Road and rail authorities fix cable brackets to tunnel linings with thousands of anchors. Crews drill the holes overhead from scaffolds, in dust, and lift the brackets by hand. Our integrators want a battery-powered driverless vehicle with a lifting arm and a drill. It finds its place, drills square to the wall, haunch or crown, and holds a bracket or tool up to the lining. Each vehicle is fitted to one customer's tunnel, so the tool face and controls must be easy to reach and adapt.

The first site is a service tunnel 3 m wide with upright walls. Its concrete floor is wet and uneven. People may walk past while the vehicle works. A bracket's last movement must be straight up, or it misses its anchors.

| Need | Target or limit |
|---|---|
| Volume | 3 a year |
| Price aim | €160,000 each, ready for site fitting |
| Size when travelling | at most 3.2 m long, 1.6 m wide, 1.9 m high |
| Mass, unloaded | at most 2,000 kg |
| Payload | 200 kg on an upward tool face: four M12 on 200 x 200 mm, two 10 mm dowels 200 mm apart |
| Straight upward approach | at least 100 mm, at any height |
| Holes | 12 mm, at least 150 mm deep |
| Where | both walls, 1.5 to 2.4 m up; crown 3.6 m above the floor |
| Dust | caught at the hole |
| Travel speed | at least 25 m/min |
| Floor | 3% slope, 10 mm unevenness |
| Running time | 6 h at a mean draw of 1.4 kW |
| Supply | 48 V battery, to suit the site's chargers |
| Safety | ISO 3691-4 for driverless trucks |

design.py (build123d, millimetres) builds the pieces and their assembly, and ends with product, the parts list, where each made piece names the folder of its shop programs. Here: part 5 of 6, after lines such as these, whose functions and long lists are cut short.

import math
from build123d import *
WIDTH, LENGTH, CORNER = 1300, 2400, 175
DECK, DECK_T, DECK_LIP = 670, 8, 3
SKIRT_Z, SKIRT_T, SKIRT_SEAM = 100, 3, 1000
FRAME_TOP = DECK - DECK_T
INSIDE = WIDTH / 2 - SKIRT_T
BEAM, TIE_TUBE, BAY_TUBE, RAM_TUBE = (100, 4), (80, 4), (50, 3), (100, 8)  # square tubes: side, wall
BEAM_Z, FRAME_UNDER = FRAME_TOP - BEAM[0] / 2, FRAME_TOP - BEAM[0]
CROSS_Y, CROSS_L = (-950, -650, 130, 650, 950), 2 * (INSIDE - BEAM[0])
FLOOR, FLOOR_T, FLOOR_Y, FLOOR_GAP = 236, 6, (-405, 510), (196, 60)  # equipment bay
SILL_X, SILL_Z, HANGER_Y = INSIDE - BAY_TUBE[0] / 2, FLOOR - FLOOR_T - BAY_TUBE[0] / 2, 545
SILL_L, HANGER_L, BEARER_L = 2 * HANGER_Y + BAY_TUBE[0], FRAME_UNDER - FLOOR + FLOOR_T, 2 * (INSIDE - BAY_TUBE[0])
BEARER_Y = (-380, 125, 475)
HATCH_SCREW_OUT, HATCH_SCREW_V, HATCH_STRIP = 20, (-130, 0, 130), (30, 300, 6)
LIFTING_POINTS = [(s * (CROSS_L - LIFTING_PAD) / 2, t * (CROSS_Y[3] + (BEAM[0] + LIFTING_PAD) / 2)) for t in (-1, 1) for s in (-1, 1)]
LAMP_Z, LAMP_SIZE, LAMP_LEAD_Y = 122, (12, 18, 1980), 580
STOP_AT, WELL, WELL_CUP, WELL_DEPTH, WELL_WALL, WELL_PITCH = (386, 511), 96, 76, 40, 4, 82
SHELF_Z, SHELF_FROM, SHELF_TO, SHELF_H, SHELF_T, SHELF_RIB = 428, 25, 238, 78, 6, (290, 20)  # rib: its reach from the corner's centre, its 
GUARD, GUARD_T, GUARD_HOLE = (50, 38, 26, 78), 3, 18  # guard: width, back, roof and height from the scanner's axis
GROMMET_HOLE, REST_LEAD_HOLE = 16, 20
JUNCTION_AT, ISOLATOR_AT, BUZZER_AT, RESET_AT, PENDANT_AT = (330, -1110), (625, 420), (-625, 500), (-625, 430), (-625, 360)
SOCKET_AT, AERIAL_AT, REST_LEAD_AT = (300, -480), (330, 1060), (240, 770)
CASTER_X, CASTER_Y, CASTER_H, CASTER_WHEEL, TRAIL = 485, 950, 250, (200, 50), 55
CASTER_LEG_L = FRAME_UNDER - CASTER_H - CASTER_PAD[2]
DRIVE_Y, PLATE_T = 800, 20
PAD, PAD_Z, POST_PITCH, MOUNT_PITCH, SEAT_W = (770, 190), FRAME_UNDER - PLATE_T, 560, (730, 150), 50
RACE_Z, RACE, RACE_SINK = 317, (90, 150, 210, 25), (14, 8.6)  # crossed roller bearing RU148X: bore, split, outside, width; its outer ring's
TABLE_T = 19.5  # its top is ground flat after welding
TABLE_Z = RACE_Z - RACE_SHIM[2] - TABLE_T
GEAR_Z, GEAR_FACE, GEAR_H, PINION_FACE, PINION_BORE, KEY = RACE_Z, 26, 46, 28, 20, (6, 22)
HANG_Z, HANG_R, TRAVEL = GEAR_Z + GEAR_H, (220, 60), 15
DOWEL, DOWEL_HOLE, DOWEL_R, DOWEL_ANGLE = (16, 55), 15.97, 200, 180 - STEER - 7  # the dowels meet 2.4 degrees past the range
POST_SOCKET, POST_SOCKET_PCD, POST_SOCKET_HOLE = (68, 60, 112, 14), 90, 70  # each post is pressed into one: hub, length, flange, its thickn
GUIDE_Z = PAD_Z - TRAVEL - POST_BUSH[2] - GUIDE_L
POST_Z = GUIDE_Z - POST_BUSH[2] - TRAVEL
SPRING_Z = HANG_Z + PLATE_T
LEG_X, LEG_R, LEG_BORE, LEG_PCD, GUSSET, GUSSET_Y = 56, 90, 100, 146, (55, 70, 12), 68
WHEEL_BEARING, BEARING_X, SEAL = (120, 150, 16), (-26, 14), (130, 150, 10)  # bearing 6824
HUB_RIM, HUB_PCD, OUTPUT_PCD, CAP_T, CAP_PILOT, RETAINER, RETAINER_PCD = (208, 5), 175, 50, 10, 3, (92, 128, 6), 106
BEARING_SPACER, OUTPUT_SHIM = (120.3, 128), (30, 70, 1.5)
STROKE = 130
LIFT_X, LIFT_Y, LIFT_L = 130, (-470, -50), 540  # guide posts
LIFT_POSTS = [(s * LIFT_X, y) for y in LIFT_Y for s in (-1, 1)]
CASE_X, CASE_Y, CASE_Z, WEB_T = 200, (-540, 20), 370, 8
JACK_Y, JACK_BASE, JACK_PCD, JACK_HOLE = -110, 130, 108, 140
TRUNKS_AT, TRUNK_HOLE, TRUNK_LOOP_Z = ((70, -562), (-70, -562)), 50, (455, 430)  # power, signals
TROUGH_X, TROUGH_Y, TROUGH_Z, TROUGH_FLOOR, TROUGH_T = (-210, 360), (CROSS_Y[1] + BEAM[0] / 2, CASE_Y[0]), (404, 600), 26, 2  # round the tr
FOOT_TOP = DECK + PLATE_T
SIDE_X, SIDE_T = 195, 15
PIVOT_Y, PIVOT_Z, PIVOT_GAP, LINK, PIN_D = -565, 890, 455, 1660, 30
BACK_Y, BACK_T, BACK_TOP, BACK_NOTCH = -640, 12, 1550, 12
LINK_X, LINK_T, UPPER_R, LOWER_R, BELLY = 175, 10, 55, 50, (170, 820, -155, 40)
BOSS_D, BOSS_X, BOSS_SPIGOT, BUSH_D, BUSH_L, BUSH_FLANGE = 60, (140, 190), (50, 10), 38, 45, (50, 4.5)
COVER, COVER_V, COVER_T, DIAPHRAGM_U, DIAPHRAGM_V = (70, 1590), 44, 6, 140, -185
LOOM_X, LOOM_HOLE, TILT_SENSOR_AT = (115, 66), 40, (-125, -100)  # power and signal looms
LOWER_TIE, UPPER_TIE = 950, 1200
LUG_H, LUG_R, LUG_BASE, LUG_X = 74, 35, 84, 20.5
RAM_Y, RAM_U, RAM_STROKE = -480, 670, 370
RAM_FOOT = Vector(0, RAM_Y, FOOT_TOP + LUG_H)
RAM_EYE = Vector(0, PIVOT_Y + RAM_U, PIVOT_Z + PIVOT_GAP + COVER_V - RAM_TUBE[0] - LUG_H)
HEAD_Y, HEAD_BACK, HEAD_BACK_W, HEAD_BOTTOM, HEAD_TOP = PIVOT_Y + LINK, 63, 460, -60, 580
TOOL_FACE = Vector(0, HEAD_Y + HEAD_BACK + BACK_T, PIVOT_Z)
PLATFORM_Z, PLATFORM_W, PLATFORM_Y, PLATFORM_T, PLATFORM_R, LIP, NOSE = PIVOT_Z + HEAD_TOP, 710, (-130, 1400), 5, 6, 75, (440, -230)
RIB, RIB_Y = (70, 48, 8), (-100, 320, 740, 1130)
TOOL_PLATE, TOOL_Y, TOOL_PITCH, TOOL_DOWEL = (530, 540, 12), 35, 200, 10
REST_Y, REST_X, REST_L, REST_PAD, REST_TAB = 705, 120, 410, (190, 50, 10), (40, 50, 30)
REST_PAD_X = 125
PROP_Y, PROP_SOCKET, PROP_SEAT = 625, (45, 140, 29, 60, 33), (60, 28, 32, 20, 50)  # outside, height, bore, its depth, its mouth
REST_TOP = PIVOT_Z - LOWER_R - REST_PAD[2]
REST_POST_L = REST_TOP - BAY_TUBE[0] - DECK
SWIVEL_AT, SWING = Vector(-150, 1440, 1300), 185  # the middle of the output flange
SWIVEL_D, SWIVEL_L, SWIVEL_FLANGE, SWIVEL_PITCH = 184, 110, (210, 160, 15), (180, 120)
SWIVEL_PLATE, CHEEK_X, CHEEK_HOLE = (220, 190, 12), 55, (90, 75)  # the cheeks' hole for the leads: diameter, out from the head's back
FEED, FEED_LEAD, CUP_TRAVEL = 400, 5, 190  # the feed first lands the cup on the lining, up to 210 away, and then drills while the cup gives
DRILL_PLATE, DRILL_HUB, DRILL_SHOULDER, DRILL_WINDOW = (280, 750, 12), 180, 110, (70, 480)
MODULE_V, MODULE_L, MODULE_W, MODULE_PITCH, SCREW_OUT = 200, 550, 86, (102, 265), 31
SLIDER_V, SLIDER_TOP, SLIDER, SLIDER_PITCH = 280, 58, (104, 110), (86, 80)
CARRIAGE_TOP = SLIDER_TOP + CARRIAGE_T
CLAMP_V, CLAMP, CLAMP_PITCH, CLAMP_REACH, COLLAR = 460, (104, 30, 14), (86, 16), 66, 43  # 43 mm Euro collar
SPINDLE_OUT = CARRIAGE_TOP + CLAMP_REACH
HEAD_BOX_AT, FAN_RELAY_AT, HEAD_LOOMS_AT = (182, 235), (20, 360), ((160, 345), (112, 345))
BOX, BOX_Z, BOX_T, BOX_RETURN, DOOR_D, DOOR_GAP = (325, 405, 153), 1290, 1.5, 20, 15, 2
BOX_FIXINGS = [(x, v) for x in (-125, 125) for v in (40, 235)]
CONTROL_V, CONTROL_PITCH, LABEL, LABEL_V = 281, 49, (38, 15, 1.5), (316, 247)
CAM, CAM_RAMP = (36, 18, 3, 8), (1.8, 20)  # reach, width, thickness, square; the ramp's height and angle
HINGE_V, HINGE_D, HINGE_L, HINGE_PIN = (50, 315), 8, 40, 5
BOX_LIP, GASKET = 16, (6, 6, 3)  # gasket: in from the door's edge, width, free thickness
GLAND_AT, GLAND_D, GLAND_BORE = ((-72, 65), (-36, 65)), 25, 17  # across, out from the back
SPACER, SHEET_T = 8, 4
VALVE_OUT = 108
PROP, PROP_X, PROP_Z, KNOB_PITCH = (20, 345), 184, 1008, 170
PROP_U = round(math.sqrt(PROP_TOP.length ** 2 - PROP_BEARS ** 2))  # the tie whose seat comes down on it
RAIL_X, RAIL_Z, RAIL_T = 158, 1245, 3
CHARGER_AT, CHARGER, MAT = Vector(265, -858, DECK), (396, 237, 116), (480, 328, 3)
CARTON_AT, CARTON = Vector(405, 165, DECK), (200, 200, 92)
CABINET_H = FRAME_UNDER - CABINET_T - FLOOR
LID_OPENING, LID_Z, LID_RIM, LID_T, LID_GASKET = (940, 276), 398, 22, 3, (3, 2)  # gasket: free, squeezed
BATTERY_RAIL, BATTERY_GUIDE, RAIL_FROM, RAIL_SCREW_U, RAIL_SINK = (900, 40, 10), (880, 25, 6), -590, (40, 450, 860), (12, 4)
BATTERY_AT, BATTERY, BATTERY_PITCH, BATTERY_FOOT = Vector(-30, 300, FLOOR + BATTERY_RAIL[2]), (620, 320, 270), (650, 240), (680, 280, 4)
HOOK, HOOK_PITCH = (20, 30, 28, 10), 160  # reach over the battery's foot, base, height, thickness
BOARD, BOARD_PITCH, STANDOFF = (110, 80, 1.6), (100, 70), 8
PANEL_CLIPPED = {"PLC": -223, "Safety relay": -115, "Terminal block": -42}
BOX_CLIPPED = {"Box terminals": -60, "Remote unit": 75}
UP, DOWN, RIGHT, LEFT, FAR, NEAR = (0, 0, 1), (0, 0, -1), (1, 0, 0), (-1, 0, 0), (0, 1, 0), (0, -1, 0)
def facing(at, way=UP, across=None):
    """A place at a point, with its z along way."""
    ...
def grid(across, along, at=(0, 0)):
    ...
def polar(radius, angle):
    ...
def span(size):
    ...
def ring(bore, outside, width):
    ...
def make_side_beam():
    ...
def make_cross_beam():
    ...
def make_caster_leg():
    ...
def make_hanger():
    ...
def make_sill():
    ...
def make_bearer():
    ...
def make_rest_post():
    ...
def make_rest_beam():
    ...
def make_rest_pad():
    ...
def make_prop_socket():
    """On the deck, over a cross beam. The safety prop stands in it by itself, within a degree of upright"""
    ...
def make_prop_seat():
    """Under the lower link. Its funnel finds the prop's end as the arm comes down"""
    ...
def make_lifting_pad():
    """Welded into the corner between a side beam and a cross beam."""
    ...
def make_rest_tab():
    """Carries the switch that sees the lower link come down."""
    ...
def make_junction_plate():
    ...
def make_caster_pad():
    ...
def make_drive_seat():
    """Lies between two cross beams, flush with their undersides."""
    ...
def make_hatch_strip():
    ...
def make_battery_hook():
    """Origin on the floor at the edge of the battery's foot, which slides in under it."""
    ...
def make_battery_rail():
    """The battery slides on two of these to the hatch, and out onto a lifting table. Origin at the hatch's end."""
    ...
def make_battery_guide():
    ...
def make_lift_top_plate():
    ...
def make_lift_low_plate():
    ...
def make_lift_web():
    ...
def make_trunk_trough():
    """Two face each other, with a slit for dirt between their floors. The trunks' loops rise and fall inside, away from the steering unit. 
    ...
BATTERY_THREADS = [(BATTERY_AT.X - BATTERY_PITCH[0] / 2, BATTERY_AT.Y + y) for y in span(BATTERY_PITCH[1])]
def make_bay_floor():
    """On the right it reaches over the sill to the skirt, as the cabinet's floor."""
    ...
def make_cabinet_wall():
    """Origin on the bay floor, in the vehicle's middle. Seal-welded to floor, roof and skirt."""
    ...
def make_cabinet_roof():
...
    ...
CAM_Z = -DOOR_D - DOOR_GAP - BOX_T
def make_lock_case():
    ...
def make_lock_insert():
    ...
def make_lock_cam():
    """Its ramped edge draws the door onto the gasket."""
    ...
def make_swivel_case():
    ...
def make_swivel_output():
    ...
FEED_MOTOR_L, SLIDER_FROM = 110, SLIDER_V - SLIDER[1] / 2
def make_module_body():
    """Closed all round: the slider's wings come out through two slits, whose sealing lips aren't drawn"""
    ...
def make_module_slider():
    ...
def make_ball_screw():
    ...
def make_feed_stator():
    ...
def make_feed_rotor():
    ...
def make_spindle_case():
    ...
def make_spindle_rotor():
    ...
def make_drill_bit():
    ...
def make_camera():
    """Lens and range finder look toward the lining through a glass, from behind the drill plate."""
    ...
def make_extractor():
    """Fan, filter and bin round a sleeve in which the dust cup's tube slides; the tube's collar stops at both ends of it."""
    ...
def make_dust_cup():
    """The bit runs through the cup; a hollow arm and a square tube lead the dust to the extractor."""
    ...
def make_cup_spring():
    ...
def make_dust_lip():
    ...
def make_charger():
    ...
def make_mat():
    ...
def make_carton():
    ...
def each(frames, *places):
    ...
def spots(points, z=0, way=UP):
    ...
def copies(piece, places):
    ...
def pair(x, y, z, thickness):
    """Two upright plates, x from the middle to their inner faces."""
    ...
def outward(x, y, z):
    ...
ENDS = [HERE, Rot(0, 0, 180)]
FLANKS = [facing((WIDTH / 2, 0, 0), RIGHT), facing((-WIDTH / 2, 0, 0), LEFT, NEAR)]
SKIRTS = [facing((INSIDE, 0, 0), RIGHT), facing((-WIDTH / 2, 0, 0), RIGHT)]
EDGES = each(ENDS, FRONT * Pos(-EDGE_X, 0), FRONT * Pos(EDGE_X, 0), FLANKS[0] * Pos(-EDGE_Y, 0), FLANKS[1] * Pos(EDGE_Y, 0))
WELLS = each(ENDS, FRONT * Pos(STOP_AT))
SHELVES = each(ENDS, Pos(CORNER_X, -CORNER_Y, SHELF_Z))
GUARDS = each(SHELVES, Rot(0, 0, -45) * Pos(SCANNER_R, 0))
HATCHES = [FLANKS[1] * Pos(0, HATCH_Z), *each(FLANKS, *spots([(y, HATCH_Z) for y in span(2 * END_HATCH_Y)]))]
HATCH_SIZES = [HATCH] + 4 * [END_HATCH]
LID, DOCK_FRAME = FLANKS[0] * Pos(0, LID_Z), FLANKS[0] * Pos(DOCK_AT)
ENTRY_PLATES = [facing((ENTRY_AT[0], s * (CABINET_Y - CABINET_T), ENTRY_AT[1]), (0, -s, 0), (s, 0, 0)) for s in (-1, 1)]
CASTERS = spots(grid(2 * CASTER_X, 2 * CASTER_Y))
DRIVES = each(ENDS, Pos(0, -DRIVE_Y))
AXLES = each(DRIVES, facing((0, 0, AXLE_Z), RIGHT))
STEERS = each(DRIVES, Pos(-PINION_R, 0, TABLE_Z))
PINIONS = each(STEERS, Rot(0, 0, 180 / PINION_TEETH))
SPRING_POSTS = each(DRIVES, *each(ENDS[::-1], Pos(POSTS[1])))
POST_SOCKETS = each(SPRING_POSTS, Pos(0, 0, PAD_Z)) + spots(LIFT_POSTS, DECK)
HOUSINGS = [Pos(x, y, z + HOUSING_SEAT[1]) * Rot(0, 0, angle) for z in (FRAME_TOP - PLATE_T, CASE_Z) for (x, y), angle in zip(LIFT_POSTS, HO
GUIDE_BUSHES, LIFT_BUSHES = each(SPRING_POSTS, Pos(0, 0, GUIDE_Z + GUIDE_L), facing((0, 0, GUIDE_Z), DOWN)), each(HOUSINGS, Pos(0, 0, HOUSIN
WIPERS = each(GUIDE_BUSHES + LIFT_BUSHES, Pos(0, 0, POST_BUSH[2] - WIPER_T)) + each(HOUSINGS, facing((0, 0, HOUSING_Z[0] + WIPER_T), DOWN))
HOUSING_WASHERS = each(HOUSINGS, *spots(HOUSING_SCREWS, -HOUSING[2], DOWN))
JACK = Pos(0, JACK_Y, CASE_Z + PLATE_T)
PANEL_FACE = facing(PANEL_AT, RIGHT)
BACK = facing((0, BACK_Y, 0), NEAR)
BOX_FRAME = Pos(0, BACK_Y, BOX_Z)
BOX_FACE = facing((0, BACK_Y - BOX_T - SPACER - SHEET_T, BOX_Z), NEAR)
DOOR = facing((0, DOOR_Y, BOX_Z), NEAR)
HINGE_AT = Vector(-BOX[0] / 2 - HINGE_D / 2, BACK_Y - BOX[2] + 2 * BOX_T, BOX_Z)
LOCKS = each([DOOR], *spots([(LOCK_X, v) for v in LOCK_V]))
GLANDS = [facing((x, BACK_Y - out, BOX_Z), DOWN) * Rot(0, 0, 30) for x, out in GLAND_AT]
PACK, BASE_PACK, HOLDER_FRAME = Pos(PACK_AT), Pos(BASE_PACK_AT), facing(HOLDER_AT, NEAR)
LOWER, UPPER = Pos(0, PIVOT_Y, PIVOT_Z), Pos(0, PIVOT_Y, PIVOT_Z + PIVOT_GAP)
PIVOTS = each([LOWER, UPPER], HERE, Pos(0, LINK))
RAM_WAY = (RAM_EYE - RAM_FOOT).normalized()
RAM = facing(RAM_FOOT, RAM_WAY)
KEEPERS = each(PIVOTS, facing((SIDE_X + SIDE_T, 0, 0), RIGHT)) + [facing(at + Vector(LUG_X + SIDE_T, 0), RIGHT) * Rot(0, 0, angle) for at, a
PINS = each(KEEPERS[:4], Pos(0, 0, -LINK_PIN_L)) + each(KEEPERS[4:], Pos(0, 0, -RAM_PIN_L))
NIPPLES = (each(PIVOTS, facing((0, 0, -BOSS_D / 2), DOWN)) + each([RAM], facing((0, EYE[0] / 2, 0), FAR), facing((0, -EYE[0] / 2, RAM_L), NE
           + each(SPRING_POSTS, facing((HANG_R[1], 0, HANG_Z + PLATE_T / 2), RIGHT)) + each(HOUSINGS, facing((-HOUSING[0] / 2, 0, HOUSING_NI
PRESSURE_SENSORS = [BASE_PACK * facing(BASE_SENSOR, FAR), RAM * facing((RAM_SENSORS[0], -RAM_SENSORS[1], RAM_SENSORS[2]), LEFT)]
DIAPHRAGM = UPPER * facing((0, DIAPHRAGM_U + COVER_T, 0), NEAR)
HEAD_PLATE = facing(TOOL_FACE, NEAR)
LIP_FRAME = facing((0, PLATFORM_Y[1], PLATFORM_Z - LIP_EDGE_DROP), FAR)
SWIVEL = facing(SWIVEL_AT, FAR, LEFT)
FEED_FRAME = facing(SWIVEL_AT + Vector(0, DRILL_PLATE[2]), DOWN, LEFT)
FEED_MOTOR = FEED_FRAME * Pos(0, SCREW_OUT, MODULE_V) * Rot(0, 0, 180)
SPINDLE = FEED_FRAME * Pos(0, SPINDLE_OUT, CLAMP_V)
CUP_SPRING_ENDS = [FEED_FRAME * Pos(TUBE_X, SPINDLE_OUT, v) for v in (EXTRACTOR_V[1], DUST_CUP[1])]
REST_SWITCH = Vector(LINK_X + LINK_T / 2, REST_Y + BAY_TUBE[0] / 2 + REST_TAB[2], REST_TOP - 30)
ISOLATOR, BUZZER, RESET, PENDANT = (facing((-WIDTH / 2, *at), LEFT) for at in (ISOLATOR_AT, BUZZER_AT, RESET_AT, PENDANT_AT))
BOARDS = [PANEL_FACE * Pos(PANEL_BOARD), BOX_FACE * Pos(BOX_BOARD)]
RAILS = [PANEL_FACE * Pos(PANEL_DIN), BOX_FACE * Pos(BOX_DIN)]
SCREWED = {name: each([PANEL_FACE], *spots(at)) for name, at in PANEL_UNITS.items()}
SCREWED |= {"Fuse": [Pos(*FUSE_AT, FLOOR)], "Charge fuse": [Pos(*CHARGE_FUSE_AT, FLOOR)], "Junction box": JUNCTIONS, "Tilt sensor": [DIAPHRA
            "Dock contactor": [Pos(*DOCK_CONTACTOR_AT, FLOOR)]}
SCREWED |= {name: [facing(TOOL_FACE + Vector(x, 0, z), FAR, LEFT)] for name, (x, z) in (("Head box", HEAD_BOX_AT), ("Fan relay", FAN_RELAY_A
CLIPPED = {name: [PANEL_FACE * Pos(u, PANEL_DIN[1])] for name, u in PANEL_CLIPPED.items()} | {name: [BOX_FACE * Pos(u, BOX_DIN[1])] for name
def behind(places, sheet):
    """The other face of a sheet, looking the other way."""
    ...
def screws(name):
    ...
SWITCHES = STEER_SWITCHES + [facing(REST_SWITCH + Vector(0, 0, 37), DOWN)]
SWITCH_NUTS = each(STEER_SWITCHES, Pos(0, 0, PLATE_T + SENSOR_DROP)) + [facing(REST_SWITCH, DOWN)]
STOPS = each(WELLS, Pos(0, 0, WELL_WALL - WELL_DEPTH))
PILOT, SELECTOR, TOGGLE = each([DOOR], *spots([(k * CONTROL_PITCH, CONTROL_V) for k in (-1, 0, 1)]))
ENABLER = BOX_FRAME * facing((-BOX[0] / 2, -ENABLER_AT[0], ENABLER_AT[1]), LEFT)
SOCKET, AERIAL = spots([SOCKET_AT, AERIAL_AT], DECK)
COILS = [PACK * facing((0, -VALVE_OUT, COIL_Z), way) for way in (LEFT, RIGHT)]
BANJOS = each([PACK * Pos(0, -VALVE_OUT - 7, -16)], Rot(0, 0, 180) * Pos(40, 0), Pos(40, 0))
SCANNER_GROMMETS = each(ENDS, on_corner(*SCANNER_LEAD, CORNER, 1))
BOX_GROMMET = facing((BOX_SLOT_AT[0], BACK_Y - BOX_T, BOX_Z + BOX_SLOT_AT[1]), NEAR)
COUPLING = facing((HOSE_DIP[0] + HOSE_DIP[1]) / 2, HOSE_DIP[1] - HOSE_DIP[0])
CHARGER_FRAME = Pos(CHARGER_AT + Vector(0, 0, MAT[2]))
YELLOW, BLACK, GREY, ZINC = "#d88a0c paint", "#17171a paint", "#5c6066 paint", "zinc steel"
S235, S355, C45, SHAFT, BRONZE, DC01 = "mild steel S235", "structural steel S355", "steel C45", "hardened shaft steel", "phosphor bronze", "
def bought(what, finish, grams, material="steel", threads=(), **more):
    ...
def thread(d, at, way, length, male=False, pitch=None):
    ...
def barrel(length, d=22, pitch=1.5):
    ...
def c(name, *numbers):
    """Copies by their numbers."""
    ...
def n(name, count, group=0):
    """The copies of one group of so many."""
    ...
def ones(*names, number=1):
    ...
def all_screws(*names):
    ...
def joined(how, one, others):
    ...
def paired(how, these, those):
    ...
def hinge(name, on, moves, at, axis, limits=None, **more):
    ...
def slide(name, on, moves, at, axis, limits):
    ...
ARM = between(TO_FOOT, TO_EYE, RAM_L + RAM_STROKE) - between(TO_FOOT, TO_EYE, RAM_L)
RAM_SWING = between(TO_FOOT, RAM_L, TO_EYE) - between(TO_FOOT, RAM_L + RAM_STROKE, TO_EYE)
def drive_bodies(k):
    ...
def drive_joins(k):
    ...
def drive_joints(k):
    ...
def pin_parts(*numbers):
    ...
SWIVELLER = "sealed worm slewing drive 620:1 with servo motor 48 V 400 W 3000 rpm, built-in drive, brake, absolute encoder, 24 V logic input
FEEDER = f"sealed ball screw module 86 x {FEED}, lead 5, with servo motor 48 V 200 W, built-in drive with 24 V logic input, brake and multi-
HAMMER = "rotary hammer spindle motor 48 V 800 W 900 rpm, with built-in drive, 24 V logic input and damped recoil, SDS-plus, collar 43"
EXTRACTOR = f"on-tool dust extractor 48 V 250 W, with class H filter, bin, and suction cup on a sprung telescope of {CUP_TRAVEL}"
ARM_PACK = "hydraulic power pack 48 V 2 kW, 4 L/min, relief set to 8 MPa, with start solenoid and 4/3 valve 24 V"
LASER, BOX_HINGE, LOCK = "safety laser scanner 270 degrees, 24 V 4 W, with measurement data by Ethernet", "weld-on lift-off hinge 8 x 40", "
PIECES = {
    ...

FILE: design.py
    "Pack tank": bought(ARM_PACK, BLACK, 5500), "Pack filler": bought(ARM_PACK, "#8e1f24 plastic", 20, "PA6"), "Pack motor": bought(ARM_PACK, BLACK, 6000), "Pack motor cap": bought(ARM_PACK, "#77746f paint", 700, "aluminium"),
    "Terminal boot": bought(ARM_PACK, "#c01c30 plastic", 8, "PVC"), "Port block": bought(ARM_PACK, "aluminium", 800, "aluminium"), "Valve body": bought(ARM_PACK, "#1d3f78 paint", 800),
    "Valve coil": bought(ARM_PACK, ZINC, 280), "Coil nut": bought(ARM_PACK, "black plastic", 30, "PA6"), "Valve plug": bought(ARM_PACK, "#8b8790 plastic", 25, "PA6"), "Banjo": bought(ARM_PACK, ZINC, 120),
    "Holding valve": bought("load-holding valve G1/4, 20 L/min, 35 MPa, with elbows and pipes", ZINC, 1900),
    "Hose coupling": bought("swaged hose coupling DN6", ZINC, 35),
    "Knob": bought("knob with stud M6 x 30", "white plastic", 12, "PA6", [thread(6, (0, 0, 0), DOWN, 30, True)]),
    "Spacer": bought("spacer 6.4 x 12 x 8", "blackened steel", 5),
    "Battery": bought("lithium iron phosphate battery 48 V 200 Ah, with protection board, thermistors and CAN", "#2f7a3c paint", 85000),
    "DIN rail": bought("mounting rail EN 60715 35 x 7.5", ZINC, 90),
    "Servo drive": bought("DC servo drive 48 V 30 A, 60 A peak, with 24 V logic input, brake output, safe torque off and CANopen", "#2b2f36 paint", 750, "aluminium"),
    "Computer": bought("navigation computer 24 V 30 W with Wi-Fi", "aluminium", 1100, "aluminium"),
    "Bus block": bought("distribution block, two poles, 48 V 250 A, with branch fuses and through terminals for 24 V, CAN, Ethernet and the safety pairs", "#d8d8d4 plastic", 600, "PA6"),
    "Contactor": bought("DC contactor 48 V 200 A, coil 24 V, with mirror contact", "black plastic", 600, "PA6"),
    "Precharge unit": bought("precharge relay 48 V with resistor 22 ohm 50 W, coil 24 V", "aluminium", 150, "aluminium"),
    "Dock contactor": bought("DC contactor 80 V 63 A, two poles, normally open, coil 24 V, with mirror contact", "black plastic", 450, "PA6"),
    "Fan relay": bought("DC relay 48 V 16 A, normally open, coil 24 V, IP67", "black plastic", 90, "PA6"),
    "Charge fuse": bought("fuses 80 V 50 A in a two-pole holder", "black plastic", 160, "PA6"),
    "Fuse": bought("fuse 80 V 125 A in holder", "black plastic", 180, "PA6"),
    "Control fuse": bought("fuse 80 V 20 A in holder", "black plastic", 50, "PA6"),
    "Junction box": bought("sensor junction box 24 V, sixteen ports", "#e0c020 plastic", 300, "PA6"),
    "Head box": bought("junction box 48 V 40 A with branch fuses, eight ports, IP67", "#8b8f94 plastic", 180, "PC"),
    "Tilt sensor": bought("inclination sensor 24 V, CANopen", "#2b2f36 paint", 90, "aluminium"),
    "PLC": bought("PLC 24 V 12 W with CANopen and Ethernet", "#4a5058 plastic", 500, "PC"),
    "Safety relay": bought("safety controller 24 V, two channels, with contactor monitoring", "#e0c020 plastic", 350, "PC"),
    "Terminal block": bought("fused terminal block 24 V 20 A, two poles", "#8b8f94 plastic", 220, "PA6"),
    "Converter": bought("DC converter 48 V to 24 V, 480 W", "aluminium", 900, "aluminium"),
    "Box terminals": bought("fused terminal strip 48 V 63 A and 24 V, with through terminals", "#8b8f94 plastic", 400, "PA6"),
    "Remote unit": bought("CANopen input and output unit 24 V 3 W", "#4a5058 plastic", 250, "PC"),
    "Board spacer": bought("hexagon spacer M3 x 8, male and female", "brass", 2, "brass", [thread(3, (0, 0, 0), DOWN, 5, True), thread(3, (0, 0, STANDOFF), DOWN, 6)]),
    "Module body": bought(FEEDER, "blackened steel", 5900), "Module slider": bought(FEEDER, "steel", 1400, threads=[thread(6, (x, SLIDER_TOP, z), NEAR, 12.5) for x, z in SLIDER_SCREWS]),
    "Ball screw": bought(FEEDER, "steel", 720), "Feed stator": bought(FEEDER, BLACK, 1100), "Feed rotor": bought(FEEDER, "steel", 350), "Feed encoder": bought(FEEDER, "black plastic", 120, "PA6"),
    "Swivel case": bought(SWIVELLER, GREY, 11500, "cast iron"),
    "Swivel output": bought(SWIVELLER, "steel", 3500, threads=[thread(8, (x, y, 0), DOWN, 20) for x, y in MAST_SCREWS]),
    "Extractor": bought(EXTRACTOR, "#33373d plastic", 1900, "PA6", [thread(6, (x, CARRIAGE_TOP, v), FAR, 12) for x, v in EXTRACTOR_SCREWS]),
    "Dust cup": bought(EXTRACTOR, "aluminium", 180, "aluminium"), "Dust lip": bought(EXTRACTOR, "black rubber", 6, "rubber"), "Cup spring": bought(EXTRACTOR, "steel", 32, "spring steel"),
    "Spindle case": bought(HAMMER, "#33373d paint", 2800, "aluminium"), "Spindle rotor": bought(HAMMER, "blackened steel", 1400),
    "Drill bit": bought("SDS-plus hammer drill bit 12 x 260", "steel", 150),
    "Camera": bought("industrial camera with ring light and laser range finder, IP67 behind glass, 24 V 8 W, Ethernet", BLACK, 500, "aluminium",
                     [thread(6, (x, -DRILL_PLATE[2], v), NEAR, 12) for x, v in CAMERA_SCREWS]),
    "Hinge pin": bought(f"{BOX_HINGE}, half with pin 5", YELLOW, 16, S235), "Hinge socket": bought(f"{BOX_HINGE}, half with socket", YELLOW, 9, S235),
    "Lock case": bought(LOCK, "chrome", 35, "zinc", barrel(16)), "Lock insert": bought(LOCK, "steel", 18, "zinc", [thread(6, (0, 0, CAM_Z - CAM[2] + 0.2), UP, 11.8)]),
    "Lock cam": bought(LOCK, ZINC, 14),
    "Charger": bought("battery charger 58 V 40 A", "#2a2a2c paint", 8500, "aluminium"),
    "Mat": bought("packing mat of the charger, 480 x 328 x 3", "white plastic", 430, "PP", prop=True),
    "Carton": bought("carton of loose parts, 200 x 200 x 92", "#a8702e paint", 90, "card", prop=True),
}
PIECES["Rest tab"]["threads"] = [thread(12, (0, REST_TAB[2], 0), UP, FLOOR_T, pitch=1)]

PACK_PARTS = ones("Pack block", "Pack tank", "Pack filler", "Pack motor", "Pack motor cap", "Terminal boot", "Port block", "Valve body") + n("Valve coil", 2) + n("Coil nut", 2) + n("Valve plug", 2) + n("Banjo", 2)
FEED_PARTS = ones("Module body", "Module slider", "Ball screw", "Feed stator", "Feed rotor", "Feed encoder")
DECKS, LEFT_STRIPS, RIGHT_STRIPS = ones("Near deck", "Far deck"), c("Hatch strip", 1, 2, 7, 8, 9, 10), c("Hatch strip", 3, 4, 5, 6)

if __name__ == "__main__":
    assembly = Compound(children=[
        *copies(make_side_beam(), [facing((s * (INSIDE - BEAM[0] / 2), 0, BEAM_Z), FAR) for s in (-1, 1)]),  # Side beam
        *copies(make_cross_beam(), [facing((0, y, BEAM_Z), RIGHT) * Rot(0, 0, 0 if abs(y) < 600 else 90) for y in CROSS_Y]),  # Cross beam
        *copies(make_caster_leg(), each(CASTERS, Pos(0, 0, FRAME_UNDER - CASTER_LEG_L / 2))),  # Caster leg
        *copies(make_caster_pad(), each(CASTERS, Pos(0, 0, CASTER_H))),  # Caster pad
        *copies(make_drive_seat(), each(DRIVES, *spots([(x, 0) for x in span(MOUNT_PITCH[0])], FRAME_UNDER))),  # Drive seat
        *copies(make_hanger(), spots(grid(2 * SILL_X, 2 * HANGER_Y), FRAME_UNDER - HANGER_L / 2)),  # Hanger
        *copies(make_sill(), [facing((s * SILL_X, 0, SILL_Z), FAR) for s in (-1, 1)]),  # Sill
        *copies(make_bearer(), [facing((0, y, SILL_Z), RIGHT) for y in BEARER_Y]),  # Bearer
        Pos(0, 0, FLOOR - FLOOR_T) * make_bay_floor(),  # Bay floor-1
        *copies(make_battery_hook(), [facing((BATTERY_AT.X + BATTERY_FOOT[0] / 2, BATTERY_AT.Y + y + HOOK[3] / 2, FLOOR), NEAR) for y in span(HOOK_PITCH)]),  # Battery hook
        *copies(make_battery_guide(), [facing((RAIL_FROM, BATTERY_AT.Y + y + BATTERY_GUIDE[2] / 2, FLOOR), NEAR) for y in span(BATTERY[1] + 4 + BATTERY_GUIDE[2])]),  # Battery guide
        *copies(make_battery_rail(), spots([(RAIL_FROM, y) for _, y in BATTERY_THREADS], FLOOR)),  # Battery rail
        *copies(make_lifting_pad(), spots(LIFTING_POINTS, FRAME_TOP - PLATE_T)),  # Lifting pad
        Pos(0, 0, FLOOR) * make_cabinet_wall(),  # Cabinet wall-1
        Pos(0, 0, FLOOR + CABINET_H) * make_cabinet_roof(),  # Cabinet roof-1
        LID * Pos(0, 0, -SKIRT_T - FLOOR_T) * make_cabinet_frame(),  # Cabinet frame-1
        LID * make_lid_gasket(),  # Lid gasket-1
        LID * Pos(0, 0, LID_GASKET[1]) * make_cabinet_lid(),  # Cabinet lid-1
        ENTRY_PLATES[0] * make_entry_plate(0),  # Near entry plate-1
        ENTRY_PLATES[1] * make_entry_plate(1),  # Far entry plate-1
        Pos(0, 0, FRAME_TOP - PLATE_T) * make_lift_top_plate(),  # Lift top plate-1
        Pos(0, 0, CASE_Z) * make_lift_low_plate(),  # Lift low plate-1
        *copies(make_lift_web(), pair(CASE_X, 0, FLOOR, WEB_T)),  # Lift web
        *copies(make_trunk_trough(), [Pos(sum(TROUGH_X) / 2, y, TROUGH_Z[0]) * way for y, way in zip(TROUGH_Y, ENDS)]),  # Trunk trough
        Pos(0, 0, FRAME_TOP) * make_near_deck(),  # Near deck-1
        Pos(0, 0, FRAME_TOP) * make_far_deck(),  # Far deck-1
        *copies(make_end_skirt(), each(ENDS, Pos(0, -LENGTH / 2))),  # End skirt
        SKIRTS[0] * make_right_skirt(),  # Right skirt-1
        SKIRTS[1] * make_left_skirt(),  # Left skirt-1

        *copies(make_hatch_strip(), [at * Pos(u, 0, -SKIRT_T - HATCH_STRIP[2]) for at, size in zip(HATCHES, HATCH_SIZES) for u in span(size[0] + 2 * HATCH_SCREW_OUT)]),  # Hatch strip
        *copies(make_junction_plate(), each(ENDS, Pos(*JUNCTION_AT, FRAME_TOP - FLOOR_T))),  # Junction plate
        *copies(make_rest_post(), spots([(x, REST_Y) for x in span(2 * REST_X)], DECK + REST_POST_L / 2)),  # Rest post
        facing((0, REST_Y, REST_TOP - BAY_TUBE[0] / 2), RIGHT) * make_rest_beam(),  # Rest beam-1
        Pos(REST_SWITCH - Vector(0, REST_TAB[2])) * make_rest_tab(),  # Rest tab-1
        *copies(make_rest_pad(), spots([(x, REST_Y) for x in span(2 * REST_PAD_X)], REST_TOP)),  # Rest pad
        Pos(0, PROP_Y, DECK) * make_prop_socket(),  # Prop socket-1
        LOWER * facing((0, PROP_U, -TIE_TUBE[0] / 2), DOWN) * make_prop_seat(),  # Prop seat-1
        HATCHES[0] * make_hatch(),  # Hatch-1
        *copies(make_end_hatch(), HATCHES[1:]),  # End hatch
        DOCK_FRAME * make_dock_block(),  # Dock block-1
        *copies(make_dock_strip(), each([DOCK_FRAME], *spots(DOCK_POLES, DOCK_SEAT))),  # Dock strip
        *copies(make_upright_edge(), EDGES),  # Upright edge
        *copies(make_low_edge(), each(ENDS, Pos(0, -LENGTH / 2))),  # Low edge
        *copies(make_light_strip(), each(FLANKS, Pos(0, LAMP_Z))),  # Light strip
        *copies(make_stop_well(), WELLS),  # Stop well
        *copies(make_stop_button(), STOPS),  # Stop button
        *copies(make_contact_block((30, 40, 42)), behind(STOPS, WELL_WALL) + behind([SELECTOR], BOX_T)),  # Contact block
        *copies(make_scanner_shelf(), each(SHELVES, Pos(0, 0, -SHELF_T))),  # Scanner shelf
        *copies(make_shelf_rib(), each(SHELVES, Rot(0, 0, -45) * facing((0, SHELF_T / 2, 0), NEAR))),  # Shelf rib
        *copies(make_shelf_strap(), SHELVES),  # Shelf strap
        *copies(make_scanner_guard(), GUARDS),  # Scanner guard
        *copies(make_scanner_base(), each(GUARDS, Pos(0, 0, GUARD_T))),  # Scanner base
        *copies(make_scanner_hood(), each(GUARDS, Pos(0, 0, GUARD_T))),  # Scanner hood
        *copies(make_grommet(GROMMET_HOLE, SKIRT_T, 10), SCANNER_GROMMETS),  # Skirt grommet
        Pos(*REST_LEAD_AT, DECK) * make_grommet(REST_LEAD_HOLE, DECK_T, 6.5, barb=3),  # Deck grommet-1
        ISOLATOR * make_isolator_knob(),  # Isolator knob-1
        *copies(make_contact_block((70, 70, 60)), behind([ISOLATOR], SKIRT_T)),  # Isolator
        BUZZER * make_pilot_lamp(),  # Buzzer-1
        RESET * make_pilot_lamp(),  # Reset button-1
        PENDANT * make_pendant_socket(),  # Pendant socket-1
        SOCKET * make_charging_socket(),  # Charging socket-1
        AERIAL * make_aerial(),  # Aerial-1
        *copies(make_nut(22, 27, 6), behind([BUZZER], SKIRT_T) + behind([SOCKET, AERIAL], DECK_T) + behind([PILOT, *LOCKS], BOX_T) + behind([RESET, PENDANT], SKIRT_T) + behind([ENABLER], BOX_T)),  # Panel nut
        *copies(make_caster_plate(), CASTERS),  # Caster plate
        *copies(make_caster_fork(), CASTERS),  # Caster fork
        *copies(make_caster_wheel(), each(CASTERS, facing((0, TRAIL, CASTER_WHEEL[0] / 2), RIGHT))),  # Caster wheel
        *copies(make_drive_pad(), each(DRIVES, Pos(0, 0, PAD_Z))),  # Drive pad
        *copies(make_spring_post(), each(SPRING_POSTS, Pos(0, 0, POST_Z))),  # Spring post
        *copies(make_post_socket(), POST_SOCKETS),  # Post socket
        *copies(make_post_cap(), each(SPRING_POSTS, facing((0, 0, POST_Z), DOWN))),  # Post cap
        *copies(make_spring(), each(SPRING_POSTS, Pos(0, 0, SPRING_Z))),  # Spring
        *copies(make_guide_tube(), each(SPRING_POSTS, Pos(0, 0, GUIDE_Z))),  # Guide tube
        *copies(make_post_bush(), GUIDE_BUSHES),  # Guide bush
        *copies(make_post_wiper(), WIPERS),  # Post wiper
        *copies(make_suspension_plate(), each(DRIVES, Pos(0, 0, HANG_Z))),  # Suspension plate
        *copies(make_dowel(), each(DRIVES, *spots([polar(DOWEL_R, s * DOWEL_ANGLE) for s in (-1, 1)], HANG_Z + PLATE_T - DOWEL[1]))),  # Stop dowel
        *copies(make_ring_gear(), each(DRIVES, Pos(0, 0, GEAR_Z))),  # Ring gear
        *copies(make_outer_race(), each(DRIVES, Pos(0, 0, RACE_Z))),  # Outer race
        *copies(make_inner_race(), each(DRIVES, Pos(0, 0, RACE_Z))),  # Inner race
        *copies(make_turntable(), each(DRIVES, Pos(0, 0, TABLE_Z))),  # Turntable
        *copies(make_race_shim(), each(DRIVES, Pos(0, 0, TABLE_Z + TABLE_T))),  # Race shim
        *copies(make_race_pilot(), each(DRIVES, Pos(0, 0, TABLE_Z))),  # Race pilot
        *copies(make_dowel(), each(DRIVES, Pos(-DOWEL_R, 0, TABLE_Z + 0.5))),  # Striker dowel
        *copies(make_wheel_leg(), each(AXLES, Pos(0, 0, LEG_X))),  # Wheel leg
        *copies(make_leg_gusset(), each(DRIVES, *[facing((LEG_X + PLATE_T, y + GUSSET[2] / 2, TABLE_Z), NEAR) for y in span(2 * GUSSET_Y)])),  # Leg gusset
        *copies(make_steering_reducer(), STEERS),  # Steering reducer
        *copies(make_steering_shaft(), PINIONS),  # Steering shaft
        *copies(make_steering_sun(), STEERS),  # Steering sun
        *copies(make_steering_stator(), each(STEERS, Pos(0, 0, STEER_MOTOR_Z))),  # Steering stator
        *copies(make_steering_rotor(), each(STEERS, Pos(0, 0, STEER_MOTOR_Z))),  # Steering rotor
        *copies(make_servo_encoder(), each(STEERS, Pos(0, 0, STEER_ENCODER_Z))),  # Steering encoder
        *copies(make_key(), PINIONS),  # Key
        *copies(make_pinion(), each(PINIONS, Pos(0, 0, SHAFT_STEP))),  # Pinion
        *copies(ring(8.4, 24, 2), each(STEERS, Pos(0, 0, SHAFT_STEP + PINION_FACE))),  # Pinion washer
        *copies(make_wheel_carrier(), AXLES),  # Wheel carrier
        *copies(make_bearing_inner(), each(AXLES, *[Pos(0, 0, x) for x in BEARING_X])),  # Bearing inner ring
        *copies(make_bearing_outer(), each(AXLES, *[Pos(0, 0, x) for x in BEARING_X])),  # Bearing outer ring
        *copies(make_wheel_seal(), each(AXLES, Pos(0, 0, SEAT_END + 0.5))),  # Wheel seal
        *copies(make_bearing_spacer(), each(AXLES, Pos(0, 0, BEARING_X[1] - SPACER_L))),  # Bearing spacer
        *copies(make_bearing_retainer(), each(AXLES, Pos(0, 0, BEARING_X[0] - RETAINER[2]))),  # Bearing retainer
        *copies(make_wheel_hub(), AXLES),  # Wheel hub
        *copies(make_tyre(), AXLES),  # Tyre
        *copies(make_wheel_cap(), each(AXLES, Pos(0, 0, -HALF_TYRE - CAP_T))),  # Wheel cap
        *copies(make_output_shim(), each(AXLES, Pos(0, 0, OUTPUT_X - OUTPUT_SHIM[2]))),  # Output shim
        *copies(make_wheel_reducer(), AXLES),  # Wheel reducer
        *copies(make_wheel_output(), AXLES),  # Wheel output
        *copies(make_wheel_sun(), AXLES),  # Wheel sun
        *copies(make_traction_stator(), AXLES),  # Traction stator
        *copies(make_traction_rotor(), AXLES),  # Traction rotor
        *copies(make_traction_brake(), each(AXLES, Pos(0, 0, BRAKE_X))),  # Traction brake
        *copies(make_traction_encoder(), each(AXLES, Pos(0, 0, ENCODER_X))),  # Traction encoder
        *copies(make_switch(), SWITCHES),  # Switch
        *copies(make_nut(12, 18, 6), SWITCH_NUTS + behind([TOGGLE], BOX_T)),  # Switch nut
        *copies(make_bush_housing(), HOUSINGS),  # Bush housing
        *copies(make_post_bush(), LIFT_BUSHES),  # Lift bush
        *copies(ring(10.5, 20, 2), HOUSING_WASHERS),  # Housing washer
        JACK * make_jack_barrel(),  # Jack barrel-1
        JACK * make_jack_rod(),  # Jack rod-1
        BASE_PACK * make_base_pack_block(),  # Base pack block-1
        BASE_PACK * make_base_pack_valve(),  # Base pack valve-1
        BASE_PACK * make_base_pack_tank(),  # Base pack tank-1
        BASE_PACK * make_base_pack_motor(),  # Base pack motor-1
        *copies(make_pressure_sensor(), PRESSURE_SENSORS),  # Pressure sensor
        Pos(BATTERY_AT) * make_battery(),  # Battery-1
        PANEL_FACE * make_panel(),  # Panel-1
        *copies(make_din_rail(), RAILS),  # DIN rail
        *copies(make_unit("Servo drive"), SCREWED["Servo drive"]),  # Servo drive
        *copies(make_unit("Computer"), SCREWED["Computer"]),  # Computer
        *copies(make_unit("Bus block"), SCREWED["Bus block"]),  # Bus block
        *copies(make_unit("Contactor"), SCREWED["Contactor"]),  # Contactor
        *copies(make_unit("Precharge unit"), SCREWED["Precharge unit"]),  # Precharge unit
        *copies(make_unit("Fuse"), SCREWED["Fuse"]),  # Fuse
        *copies(make_unit("Charge fuse"), SCREWED["Charge fuse"]),  # Charge fuse
        *copies(make_unit("Control fuse"), SCREWED["Control fuse"]),  # Control fuse
        *copies(make_unit("Junction box"), SCREWED["Junction box"]),  # Junction box
        *copies(make_unit("Tilt sensor"), SCREWED["Tilt sensor"]),  # Tilt sensor
        *copies(make_unit("Head box"), SCREWED["Head box"]),  # Head box
        *copies(make_unit("Fan relay"), SCREWED["Fan relay"]),  # Fan relay
        *copies(make_unit("Dock contactor"), SCREWED["Dock contactor"]),  # Dock contactor
        *copies(make_clipped_unit("PLC"), CLIPPED["PLC"]),  # PLC
        *copies(make_clipped_unit("Safety relay"), CLIPPED["Safety relay"]),  # Safety relay
        *copies(make_clipped_unit("Terminal block"), CLIPPED["Terminal block"]),  # Terminal block
        *copies(make_unit("Converter"), SCREWED["Converter"]),  # Converter
        *copies(make_clipped_unit("Box terminals"), CLIPPED["Box terminals"]),  # Box terminals
        *copies(make_clipped_unit("Remote unit"), CLIPPED["Remote unit"]),  # Remote unit
        *copies(make_board_spacer(), each(BOARDS, *spots(grid(*BOARD_PITCH)))),  # Board spacer
        *copies(make_valve_board(), each(BOARDS, Pos(0, 0, STANDOFF))),  # Valve board
        Pos(0, 0, DECK) * make_column_foot(),  # Column foot-1
        *copies(make_lift_post(), spots(LIFT_POSTS, DECK + POST_SOCKET[1] - LIFT_L)),  # Lift post
        *copies(make_column_side(), pair(SIDE_X, PIVOT_Y, PIVOT_Z, SIDE_T)),  # Column side
        BACK * Pos(0, 0, -BACK_T) * make_column_back(),  # Column back-1
        *copies(make_ram_lug(), pair(LUG_X, RAM_FOOT.Y, RAM_FOOT.Z, SIDE_T)),  # Ram lug
        *copies(make_beam_lug(), pair(LUG_X, RAM_EYE.Y, RAM_EYE.Z, SIDE_T)),  # Beam lug
        RAM * make_ram_barrel(),  # Ram barrel-1
        RAM * make_ram_rod(),  # Ram rod-1
        *copies(ring(PIN_D, EYE_BUSH, EYE[1]), [facing(at - Vector(EYE[1] / 2, 0), RIGHT) for at in (RAM_FOOT, RAM_EYE)]),  # Eye bush
        *copies(make_ram_pin(), PINS[4:]),  # Ram pin
        *copies(make_link_pin(), PINS[:4]),  # Link pin
        *copies(make_pin_cap(), behind(PINS, 0)),  # Pin cap
        *copies(make_pin_keeper(), KEEPERS),  # Pin keeper
        *copies(make_lower_link_side(), each([LOWER], *pair(LINK_X, 0, 0, LINK_T))),  # Lower link side
        *copies(make_upper_link_side(), each([UPPER], *pair(LINK_X, 0, 0, LINK_T))),  # Upper link side
        *copies(make_pivot_tube(), each(PIVOTS, facing((-BOSS_X[0], 0, 0), RIGHT))),  # Pivot tube
        *copies(make_grease_nipple(), NIPPLES),  # Grease nipple
        *copies(make_link_boss(), each(PIVOTS, *outward(BOSS_X[1], 0, 0))),  # Link boss
        *copies(make_link_bush(), each(PIVOTS, *outward(BOSS_X[1], 0, 0))),  # Link bush
        *copies(make_link_tie(), [LOWER * facing((0, u, 0), RIGHT) for u in (LOWER_TIE, PROP_U)] + [UPPER * facing((0, UPPER_TIE, COVER_V - TIE_TUBE[0] / 2), RIGHT)]),  # Link tie
        UPPER * facing((0, RAM_U, COVER_V - RAM_TUBE[0] / 2), RIGHT) * make_link_beam(),  # Link beam-1
        UPPER * Pos(0, sum(COVER) / 2, COVER_V) * make_link_cover(),  # Link cover-1
        DIAPHRAGM * make_link_diaphragm(),  # Link diaphragm-1
        *copies(make_grommet(LOOM_HOLE, COVER_T, 20), each([DIAPHRAGM], *spots([(x, 0) for x in LOOM_X], COVER_T))),  # Link grommet
        *copies(make_grommet(LOOM_HOLE, BACK_T, 20), each([HEAD_PLATE], *spots(HEAD_LOOMS_AT, BACK_T))),  # Head grommet
        *copies(make_head_side(), pair(SIDE_X, HEAD_Y, PIVOT_Z, SIDE_T)),  # Head side
        HEAD_PLATE * make_head_back(),  # Head back-1
        Pos(0, 0, PLATFORM_Z) * make_platform(),  # Platform-1
        *copies(make_platform_rib(), [facing((s * (SIDE_X + SIDE_T), y + s * RIB[2] / 2, PLATFORM_Z), (0, -s, 0), (s, 0, 0)) for s in (-1, 1) for y in RIB_Y]),  # Platform rib
        Pos(0, TOOL_Y, PLATFORM_Z + PLATFORM_T) * make_tool_plate(),  # Tool plate-1
        LIP_FRAME * make_lip_edge(),  # Lip edge-1
        *copies(make_swivel_cheek(), each([Pos(SWIVEL_AT.X, 0)], *pair(CHEEK_X, TOOL_FACE.Y, SWIVEL_AT.Z, BACK_T))),  # Swivel cheek
        SWIVEL * Pos(0, 0, -SWIVEL_L - SWIVEL_PLATE[2]) * make_swivel_plate(),  # Swivel plate-1
        SWIVEL * make_swivel_case(),  # Swivel case-1
        SWIVEL * make_swivel_output(),  # Swivel output-1
        FEED_FRAME * facing((0, 0, 0), NEAR) * make_drill_plate(),  # Drill plate-1
        FEED_FRAME * make_drill_guard(),  # Drill guard-1
        FEED_FRAME * make_extractor(),  # Extractor-1
        FEED_FRAME * make_dust_cup(),  # Dust cup-1
        CUP_SPRING_ENDS[0] * make_cup_spring(),  # Cup spring-1
        FEED_FRAME * Pos(0, SPINDLE_OUT) * make_dust_lip(),  # Dust lip-1
        FEED_FRAME * make_module_body(),  # Module body-1
        FEED_FRAME * make_module_slider(),  # Module slider-1
        FEED_MOTOR * make_ball_screw(),  # Ball screw-1
        FEED_MOTOR * make_feed_stator(),  # Feed stator-1
        FEED_MOTOR * make_feed_rotor(),  # Feed rotor-1
        FEED_MOTOR * Pos(0, 0, -FEED_MOTOR_L) * make_servo_encoder(socket=False),  # Feed encoder-1
        FEED_FRAME * facing((0, CARRIAGE_TOP, 0), NEAR) * make_carriage(),  # Carriage-1
        SPINDLE * Pos(0, -CLAMP_REACH) * make_spindle_clamp(),  # Spindle clamp-1
        SPINDLE * make_spindle_case(),  # Spindle case-1
        SPINDLE * make_spindle_rotor(),  # Spindle rotor-1
        SPINDLE * make_drill_bit(),  # Drill bit-1
        FEED_FRAME * make_camera(),  # Camera-1
        PACK * make_pack_block(),  # Pack block-1
        PACK * make_pack_tank(),  # Pack tank-1
        PACK * Pos(0, -64.5, -76) * make_pack_filler(),  # Pack filler-1
        PACK * make_pack_motor(),  # Pack motor-1
        PACK * make_pack_motor_cap(),  # Pack motor cap-1
        PACK * facing((8, -52, 116), NEAR) * make_terminal_boot(),  # Terminal boot-1
        PACK * make_port_block(),  # Port block-1
        PACK * make_valve_body(),  # Valve body-1
        *copies(make_valve_coil(), COILS),  # Valve coil
        *copies(make_coil_nut(), COILS),  # Coil nut
        *copies(make_valve_plug(), each([PACK], *spots([(s * (PLUG_X + 8), -VALVE_OUT) for s in (-1, 1)], COIL_Z + 18))),  # Valve plug
        *copies(make_banjo(), BANJOS),  # Banjo
        COUPLING * make_hose_coupling(),  # Hose coupling-1
        HOLDER_FRAME * make_holding_valve(),  # Holding valve-1
        BACK * Pos(PROP_X, PROP_Z) * make_safety_prop(),  # Safety prop-1
        *copies(make_knob(), each([BACK], *spots([(PROP_X, PROP_Z + v) for v in span(KNOB_PITCH)], PROP[0]))),  # Knob
        BACK * Pos(0, RAIL_Z, SPACER) * make_tie_rail(),  # Tie rail-1
        *copies(ring(6.4, 12, SPACER), each([BACK], *spots([(x, RAIL_Z) for x in span(2 * RAIL_X)])) + each([BOX_FACE], *spots(BOX_FIXINGS, -SHEET_T - SPACER))),  # Spacer
        BOX_FRAME * make_box_shell(),  # Box shell-1
        BOX_FRAME * make_box_bottom(),  # Box bottom-1
        BOX_FRAME * Pos(0, 0, BOX[1] - BOX_T) * make_box_top(),  # Box top-1
        *copies(make_box_lip(), [facing((0, BACK_Y - BOX[2] + BOX_T, BOX_Z + v), NEAR) for v in (BOX_T + BOX_LIP / 2, BOX[1] - BOX_T - BOX_LIP / 2)]),  # Box lip
        BOX_FACE * make_box_plate(),  # Box plate-1
        *copies(make_gland(), GLANDS + spots(TRUNKS_AT, FOOT_TOP)),  # Gland
        *copies(make_nut(GLAND_D, 30, 6), behind(GLANDS, BOX_T)),  # Gland nut
        BOX_GROMMET * make_box_grommet(),  # Box grommet-1
        DOOR * make_box_door(),  # Box door-1
        DOOR * Pos(0, BOX[1] / 2, -DOOR_D) * make_door_frame(),  # Door frame-1
        DOOR * Pos(0, BOX[1] / 2, -DOOR_D - GASKET[2]) * make_door_gasket(),  # Door gasket-1

        *copies(make_hinge_pin(), [Pos(HINGE_AT + Vector(0, 0, v)) for v in HINGE_V]),  # Hinge pin
        *copies(make_hinge_socket(), [Pos(HINGE_AT + Vector(0, 0, v)) for v in HINGE_V]),  # Hinge socket
        *copies(make_lock_case(), LOCKS),  # Lock case
        *copies(make_lock_insert(), LOCKS),  # Lock insert
        *copies(make_lock_cam(), each(LOCKS, Pos(0, 0, CAM_Z - CAM[2]))),  # Lock cam
        PILOT * make_pilot_lamp(),  # Pilot lamp-1
        SELECTOR * make_selector(),  # Selector-1
        TOGGLE * make_toggle(),  # Toggle-1
        ENABLER * make_pilot_lamp(),  # Enabling button-1
        *copies(make_label(), each([DOOR], *spots([(k * CONTROL_PITCH, LABEL_V[0]) for k in (-1, 0, 1)] + [(CONTROL_PITCH, LABEL_V[1])]))),  # Label
        Pos(CHARGER_AT + Vector(6, -13)) * make_mat(),  # Mat-1
        CHARGER_FRAME * make_charger(),  # Charger-1
        Pos(CARTON_AT) * make_carton(),  # Carton-1
        *screws("Edge screw"),  # Edge screw
        *screws("Low edge screw"),  # Low edge screw
        *screws("Well screw"),  # Well screw
        *screws("Shelf screw"),  # Shelf screw
        *screws("Scanner screw"),  # Scanner screw
        *screws("Ear screw"),  # Ear screw
        *screws("Hatch screw"),  # Hatch screw
        *screws("Lid screw"),  # Lid screw
        *screws("Dock screw"),  # Dock screw
        *screws("Caster screw"),  # Caster screw
        *screws("Mount screw"),  # Mount screw
        *screws("Post screw"),  # Post screw
        *screws("Housing screw"),  # Housing screw
        *screws("Post cap screw"),  # Post cap screw
        *screws("Ring screw"),  # Ring screw
        *screws("Outer race screw"),  # Outer race screw
        *screws("Race screw"),  # Race screw
        *screws("Steering screw"),  # Steering screw
        *screws("Pinion screw"),  # Pinion screw
        *screws("Carrier screw"),  # Carrier screw
        *screws("Retainer screw"),  # Retainer screw
        *screws("Hub screw"),  # Hub screw
        *screws("Jack screw"),  # Jack screw
        *screws("Foot screw"),  # Foot screw
        *screws("Pin screw"),  # Pin screw
        *screws("Keeper screw"),  # Keeper screw
        *screws("Battery rail screw"),  # Battery rail screw
        *screws("Battery screw"),  # Battery screw
        *screws("Panel screw"),  # Panel screw
        *screws("Base pack screw"),  # Base pack screw
        *screws("Pack screw"),  # Pack screw
        *screws("Valve screw"),  # Valve screw
        *screws("Rail screw"),  # Rail screw
        *screws("Box screw"),  # Box screw
        *screws("Cam screw"),  # Cam screw
        *screws("Panel unit screw"),  # Panel unit screw
        *screws("Unit screw"),  # Unit screw
        *screws("DIN screw"),  # DIN screw
        *screws("Board screw"),  # Board screw
        *screws("Lip edge screw"),  # Lip edge screw
        *screws("Swivel screw"),  # Swivel screw
        *screws("Drill plate screw"),  # Drill plate screw
        *screws("Module screw"),  # Module screw
        *screws("Slider screw"),  # Slider screw
        *screws("Clamp screw"),  # Clamp screw
        *screws("Carriage screw"),  # Carriage screw
        *screws("Extractor screw"),  # Extractor screw
        *screws("Camera screw"),  # Camera screw
        *screws("Guard screw"),  # Guard screw
    ])

    product = {
        "name": "Tunnel-drilling AGV with lifting arm",
        "yearly": 3,
        "pieces": PIECES,
        "bodies": {
            "chassis": ["Side beam-1"],
            **drive_bodies(0), **drive_bodies(1),
            **{f"caster {part} {k}": c(f"Caster {part}", k) for k in range(1, 5) for part in ("fork", "wheel")},
            "column": ones("Column foot", "Column back", "Jack rod", "Ram pin", "Holding valve", "Hose coupling", "Safety prop", "Tie rail", "Box shell", "Box bottom", "Box top", "Box plate", "Box grommet", "Box terminals", "Remote unit", "Enabling button")
            + PACK_PARTS + n("Lift post", 4) + n("Column side", 2) + n("Ram lug", 2) + c("Link pin", 1, 3) + pin_parts(1, 3, 5) + n("Post socket", 4, 1) + n("Post screw", 16, 1) + n("Knob", 2) + n("Spacer", 6)
            + n("Box lip", 2) + n("Gland", 4) + n("Gland nut", 2) + n("Hinge pin", 2) + ones("DIN rail", "Valve board", number=2) + n("Board spacer", 4, 1) + n("Board screw", 4, 1) + n("DIN screw", 2, 1) + c("Panel nut", 9)
            + all_screws("Foot screw", "Pack screw", "Valve screw", "Rail screw", "Box screw"),
            "door": ones("Box door", "Door frame", "Door gasket", "Pilot lamp", "Selector", "Toggle") + n("Hinge socket", 2) + n("Lock case", 2) + n("Label", 4) + c("Contact block", 3) + c("Panel nut", 4, 5, 6) + c("Switch nut", 8),
            **{f"lock {k}": ones("Lock insert", "Lock cam", "Cam screw", number=k) for k in (1, 2)},
            "lower link": n("Lower link side", 2) + n("Pivot tube", 2) + n("Link boss", 4) + n("Link bush", 4) + n("Grease nipple", 2) + n("Link tie", 2) + ones("Prop seat"),
            "upper link": n("Upper link side", 2) + n("Pivot tube", 2, 1) + n("Link boss", 4, 1) + n("Link bush", 4, 1) + n("Grease nipple", 2, 1) + c("Link tie", 3) + ones("Link beam", "Link cover", "Link diaphragm", "Tilt sensor")
            + n("Beam lug", 2) + c("Ram pin", 2) + pin_parts(6) + n("Link grommet", 2) + c("Unit screw", 9, 10),
            "ram barrel": ones("Ram barrel", "Eye bush") + c("Grease nipple", 5) + c("Pressure sensor", 2),
            "ram rod": ones("Ram rod") + c("Eye bush", 2) + c("Grease nipple", 6),
            "head": ones("Head back", "Platform", "Tool plate", "Swivel plate", "Swivel case", "Head box", "Fan relay", "Lip edge") + n("Swivel cheek", 2) + n("Head grommet", 2) + n("Head side", 2) + n("Platform rib", 8)
            + c("Link pin", 2, 4) + pin_parts(2, 4) + c("Unit screw", 11, 12, 13, 14) + all_screws("Swivel screw", "Lip edge screw"),
            "mast": ones("Swivel output", "Drill plate", "Drill guard", "Module body", "Feed stator", "Feed encoder", "Camera") + all_screws("Drill plate screw", "Module screw", "Camera screw", "Guard screw"),
            "feed screw": ones("Ball screw", "Feed rotor"),
            "drill slide": ones("Module slider", "Carriage", "Spindle clamp", "Spindle case", "Extractor", "Cup spring") + all_screws("Slider screw", "Carriage screw", "Extractor screw", "Clamp screw"),
            "dust cup": ones("Dust cup", "Dust lip"),
            "spindle": ones("Spindle rotor", "Drill bit"),
        },
        # The welds are MIG fillets, stitched along the sheets; the deck's is a butt weld, ground flush, the cabinet's are tight all round, and those of the control box are TIG.
        "joins": [
            *[join for k in (1, 2) for join in joined("weld", f"Side beam-{k}", n("Cross beam", 5) + c("Hanger", k, k + 2) + DECKS) + joined("weld", f"Sill-{k}", c("Hanger", k, k + 2) + n("Bearer", 3))],
            *paired("weld", c("Cross beam", 1, 1, 5, 5), n("Caster leg", 4)), *paired("weld", n("Caster leg", 4), n("Caster pad", 4)),
            *[join for k, beams in enumerate(((1, 2), (4, 5))) for seat in n("Drive seat", 2, k) for join in joined("weld", seat, c("Cross beam", *beams))],
            *joined("weld", "Lift top plate-1", c("Cross beam", 2, 3) + n("Lift web", 2)), *joined("weld", "Lift low plate-1", n("Lift web", 2)),
            ["Trunk trough-1", "Cross beam-2", "weld"], *joined("weld", "Trunk trough-2", n("Lift web", 2)),
            *joined("weld", "Bay floor-1", n("Bearer", 3) + n("Lift web", 2) + n("Battery hook", 2) + n("Battery guide", 2) + ["Sill-2"]), ["Near deck-1", "Far deck-1", "weld"],
            *paired("weld", n("Lifting pad", 4), c("Cross beam", 2, 2, 4, 4)), *paired("weld", n("Lifting pad", 4), c("Side beam", 1, 2, 1, 2)),
            *joined("weld", "Cabinet wall-1", ones("Cabinet roof", "Bay floor", "Right skirt")), *joined("weld", "Right skirt-1", ones("Cabinet roof", "Cabinet frame", "Bay floor")),
            ["Lid gasket-1", "Right skirt-1", "glue"], *joined("snap", "Cabinet wall-1", ones("Near entry plate", "Far entry plate")),
            *paired("weld", DECKS, n("End skirt", 2)), *paired("weld", DECKS, n("Junction plate", 2)),
            *joined("weld", "Left skirt-1", n("End skirt", 2) + DECKS + ["Sill-1"] + LEFT_STRIPS), *joined("weld", "Right skirt-1", n("End skirt", 2) + DECKS + ["Sill-2"] + RIGHT_STRIPS),
            *joined("weld", "Far deck-1", n("Rest post", 2) + ones("Prop socket")), *joined("weld", "Rest beam-1", n("Rest post", 2) + ones("Rest tab")), *joined("glue", "Rest beam-1", n("Rest pad", 2)), ["Prop seat-1", "Link tie-2", "weld"],
            *paired("glue", n("Light strip", 2), ones("Right skirt", "Left skirt")), *paired("weld", n("Scanner shelf", 2), n("Shelf strap", 2)), *paired("weld", 2 * n("Shelf rib", 2), n("Scanner shelf", 2) + n("Shelf strap", 2)),
            *paired("snap", n("Skirt grommet", 2), n("End skirt", 2)), *paired("snap", ones("Deck grommet", "Box grommet"), ones("Far deck", "Box shell")),
            *joined("snap", "Link diaphragm-1", n("Link grommet", 2)), *joined("snap", "Head back-1", n("Head grommet", 2)),
            *drive_joins(0), *drive_joins(1),
            *paired("press", n("Bush housing", 8), n("Lift bush", 8)), *paired("press", n("Lift bush", 8) + n("Bush housing", 8), n("Post wiper", 8, 1) + n("Post wiper", 8, 2)),
            *paired("press", n("Post socket", 4, 1), n("Lift post", 4)),
            *[[f"{name}-1", "DIN rail-1", "snap"] for name in PANEL_CLIPPED], *[[f"{name}-1", "DIN rail-2", "snap"] for name in BOX_CLIPPED],
            *joined("weld", "Column foot-1", n("Column side", 2) + n("Ram lug", 2) + ["Column back-1"]), *joined("weld", "Column back-1", n("Column side", 2)),
            *paired("weld", c("Pivot tube", 1, 1, 2, 2, 3, 3, 4, 4), n("Link boss", 8)), *paired("press", n("Link boss", 8), n("Link bush", 8)),
            *[join for k in (1, 2) for join in joined("weld", f"Lower link side-{k}", c("Link boss", k, k + 2) + n("Link tie", 2))
              + joined("weld", f"Upper link side-{k}", c("Link boss", k + 4, k + 6) + c("Link tie", 3) + ones("Link beam", "Link cover", "Link diaphragm"))
              + joined("weld", f"Head side-{k}", ones("Head back", "Platform") + n("Platform rib", 4, k - 1))],
            *joined("weld", "Head back-1", n("Swivel cheek", 2)), *joined("weld", "Swivel plate-1", n("Swivel cheek", 2)),
            *joined("weld", "Link beam-1", n("Beam lug", 2)), *joined("weld", "Platform-1", ones("Head back", "Tool plate") + n("Platform rib", 8)),
            ["Spindle clamp-1", "Spindle case-1", "clamp"],
            ["Drill bit-1", "Spindle rotor-1", "snap"],  # the SDS-plus chuck drives it by two keys and holds it by two sprung balls
            *joined("weld", "Box shell-1", ones("Box top", "Box bottom") + n("Box lip", 2) + n("Hinge pin", 2)), *paired("weld", n("Box lip", 2), ones("Box bottom", "Box top")),
            *joined("weld", "Box door-1", ["Door frame-1"] + n("Hinge socket", 2)), *joined("glue", "Box door-1", n("Label", 4)), ["Door gasket-1", "Door frame-1", "glue"],
            ["Mat-1", "Near deck-1", "rests"], ["Charger-1", "Mat-1", "rests"], ["Carton-1", "Far deck-1", "rests"],
        ],
        "joints": [
            *drive_joints(0), *drive_joints(1),
            *[joint for k, at in enumerate(CASTERS, 1) for joint in (
                hinge(f"caster swivel {k}", "chassis", f"caster fork {k}", at.position + Vector(0, 0, 215), UP),
                hinge(f"caster wheel {k}", f"caster fork {k}", f"caster wheel {k}", at.position + Vector(0, TRAIL, CASTER_WHEEL[0] / 2), RIGHT))],
            slide("lift", "chassis", "column", (0, JACK_Y, DECK), UP, [0, STROKE]),
            hinge("arm", "column", "upper link", UPPER.position, RIGHT, [0, ARM]),
            hinge("lower link", "column", "lower link", LOWER.position, RIGHT, [0, ARM]),
            hinge("head", "upper link", "head", PIVOTS[3].position, RIGHT, [-ARM, 0]),
            hinge("ram swing", "column", "ram barrel", RAM_FOOT, RIGHT, [0, RAM_SWING]),
            slide("ram", "ram barrel", "ram rod", RAM_FOOT + RAM_WAY * RAM_FLOOR, RAM_WAY, [0, RAM_STROKE]),
            hinge("drill swivel", "head", "mast", SWIVEL_AT, FAR, [-SWING, SWING]),
            slide("drill feed", "mast", "drill slide", (FEED_FRAME * Pos(0, SCREW_OUT, SLIDER_V)).position, DOWN, [0, FEED]),
            slide("dust cup", "drill slide", "dust cup", CUP_SPRING_ENDS[0].position, UP, [0, CUP_TRAVEL]),
            hinge("feed screw", "mast", "feed screw", FEED_MOTOR.position, DOWN),
            hinge("spindle", "drill slide", "spindle", SPINDLE.position, DOWN),
            *[hinge(f"lock {k}", "door", f"lock {k}", at.position, FAR, [0, 90], holds_by=[f"Lock cam-{k}", "Box shell-1"]) for k, at in enumerate(LOCKS, 1)],
            hinge("door", "column", "door", HINGE_AT, DOWN, [0, 195], after={"lock 1": 90, "lock 2": 90}, lifts_off=True),
        ],
        "loops": [{"between": ["head", "lower link"], "at": list(PIVOTS[1].position), "axis": list(RIGHT)}, {"between": ["ram rod", "upper link"], "at": list(RAM_EYE), "axis": list(RIGHT)}],
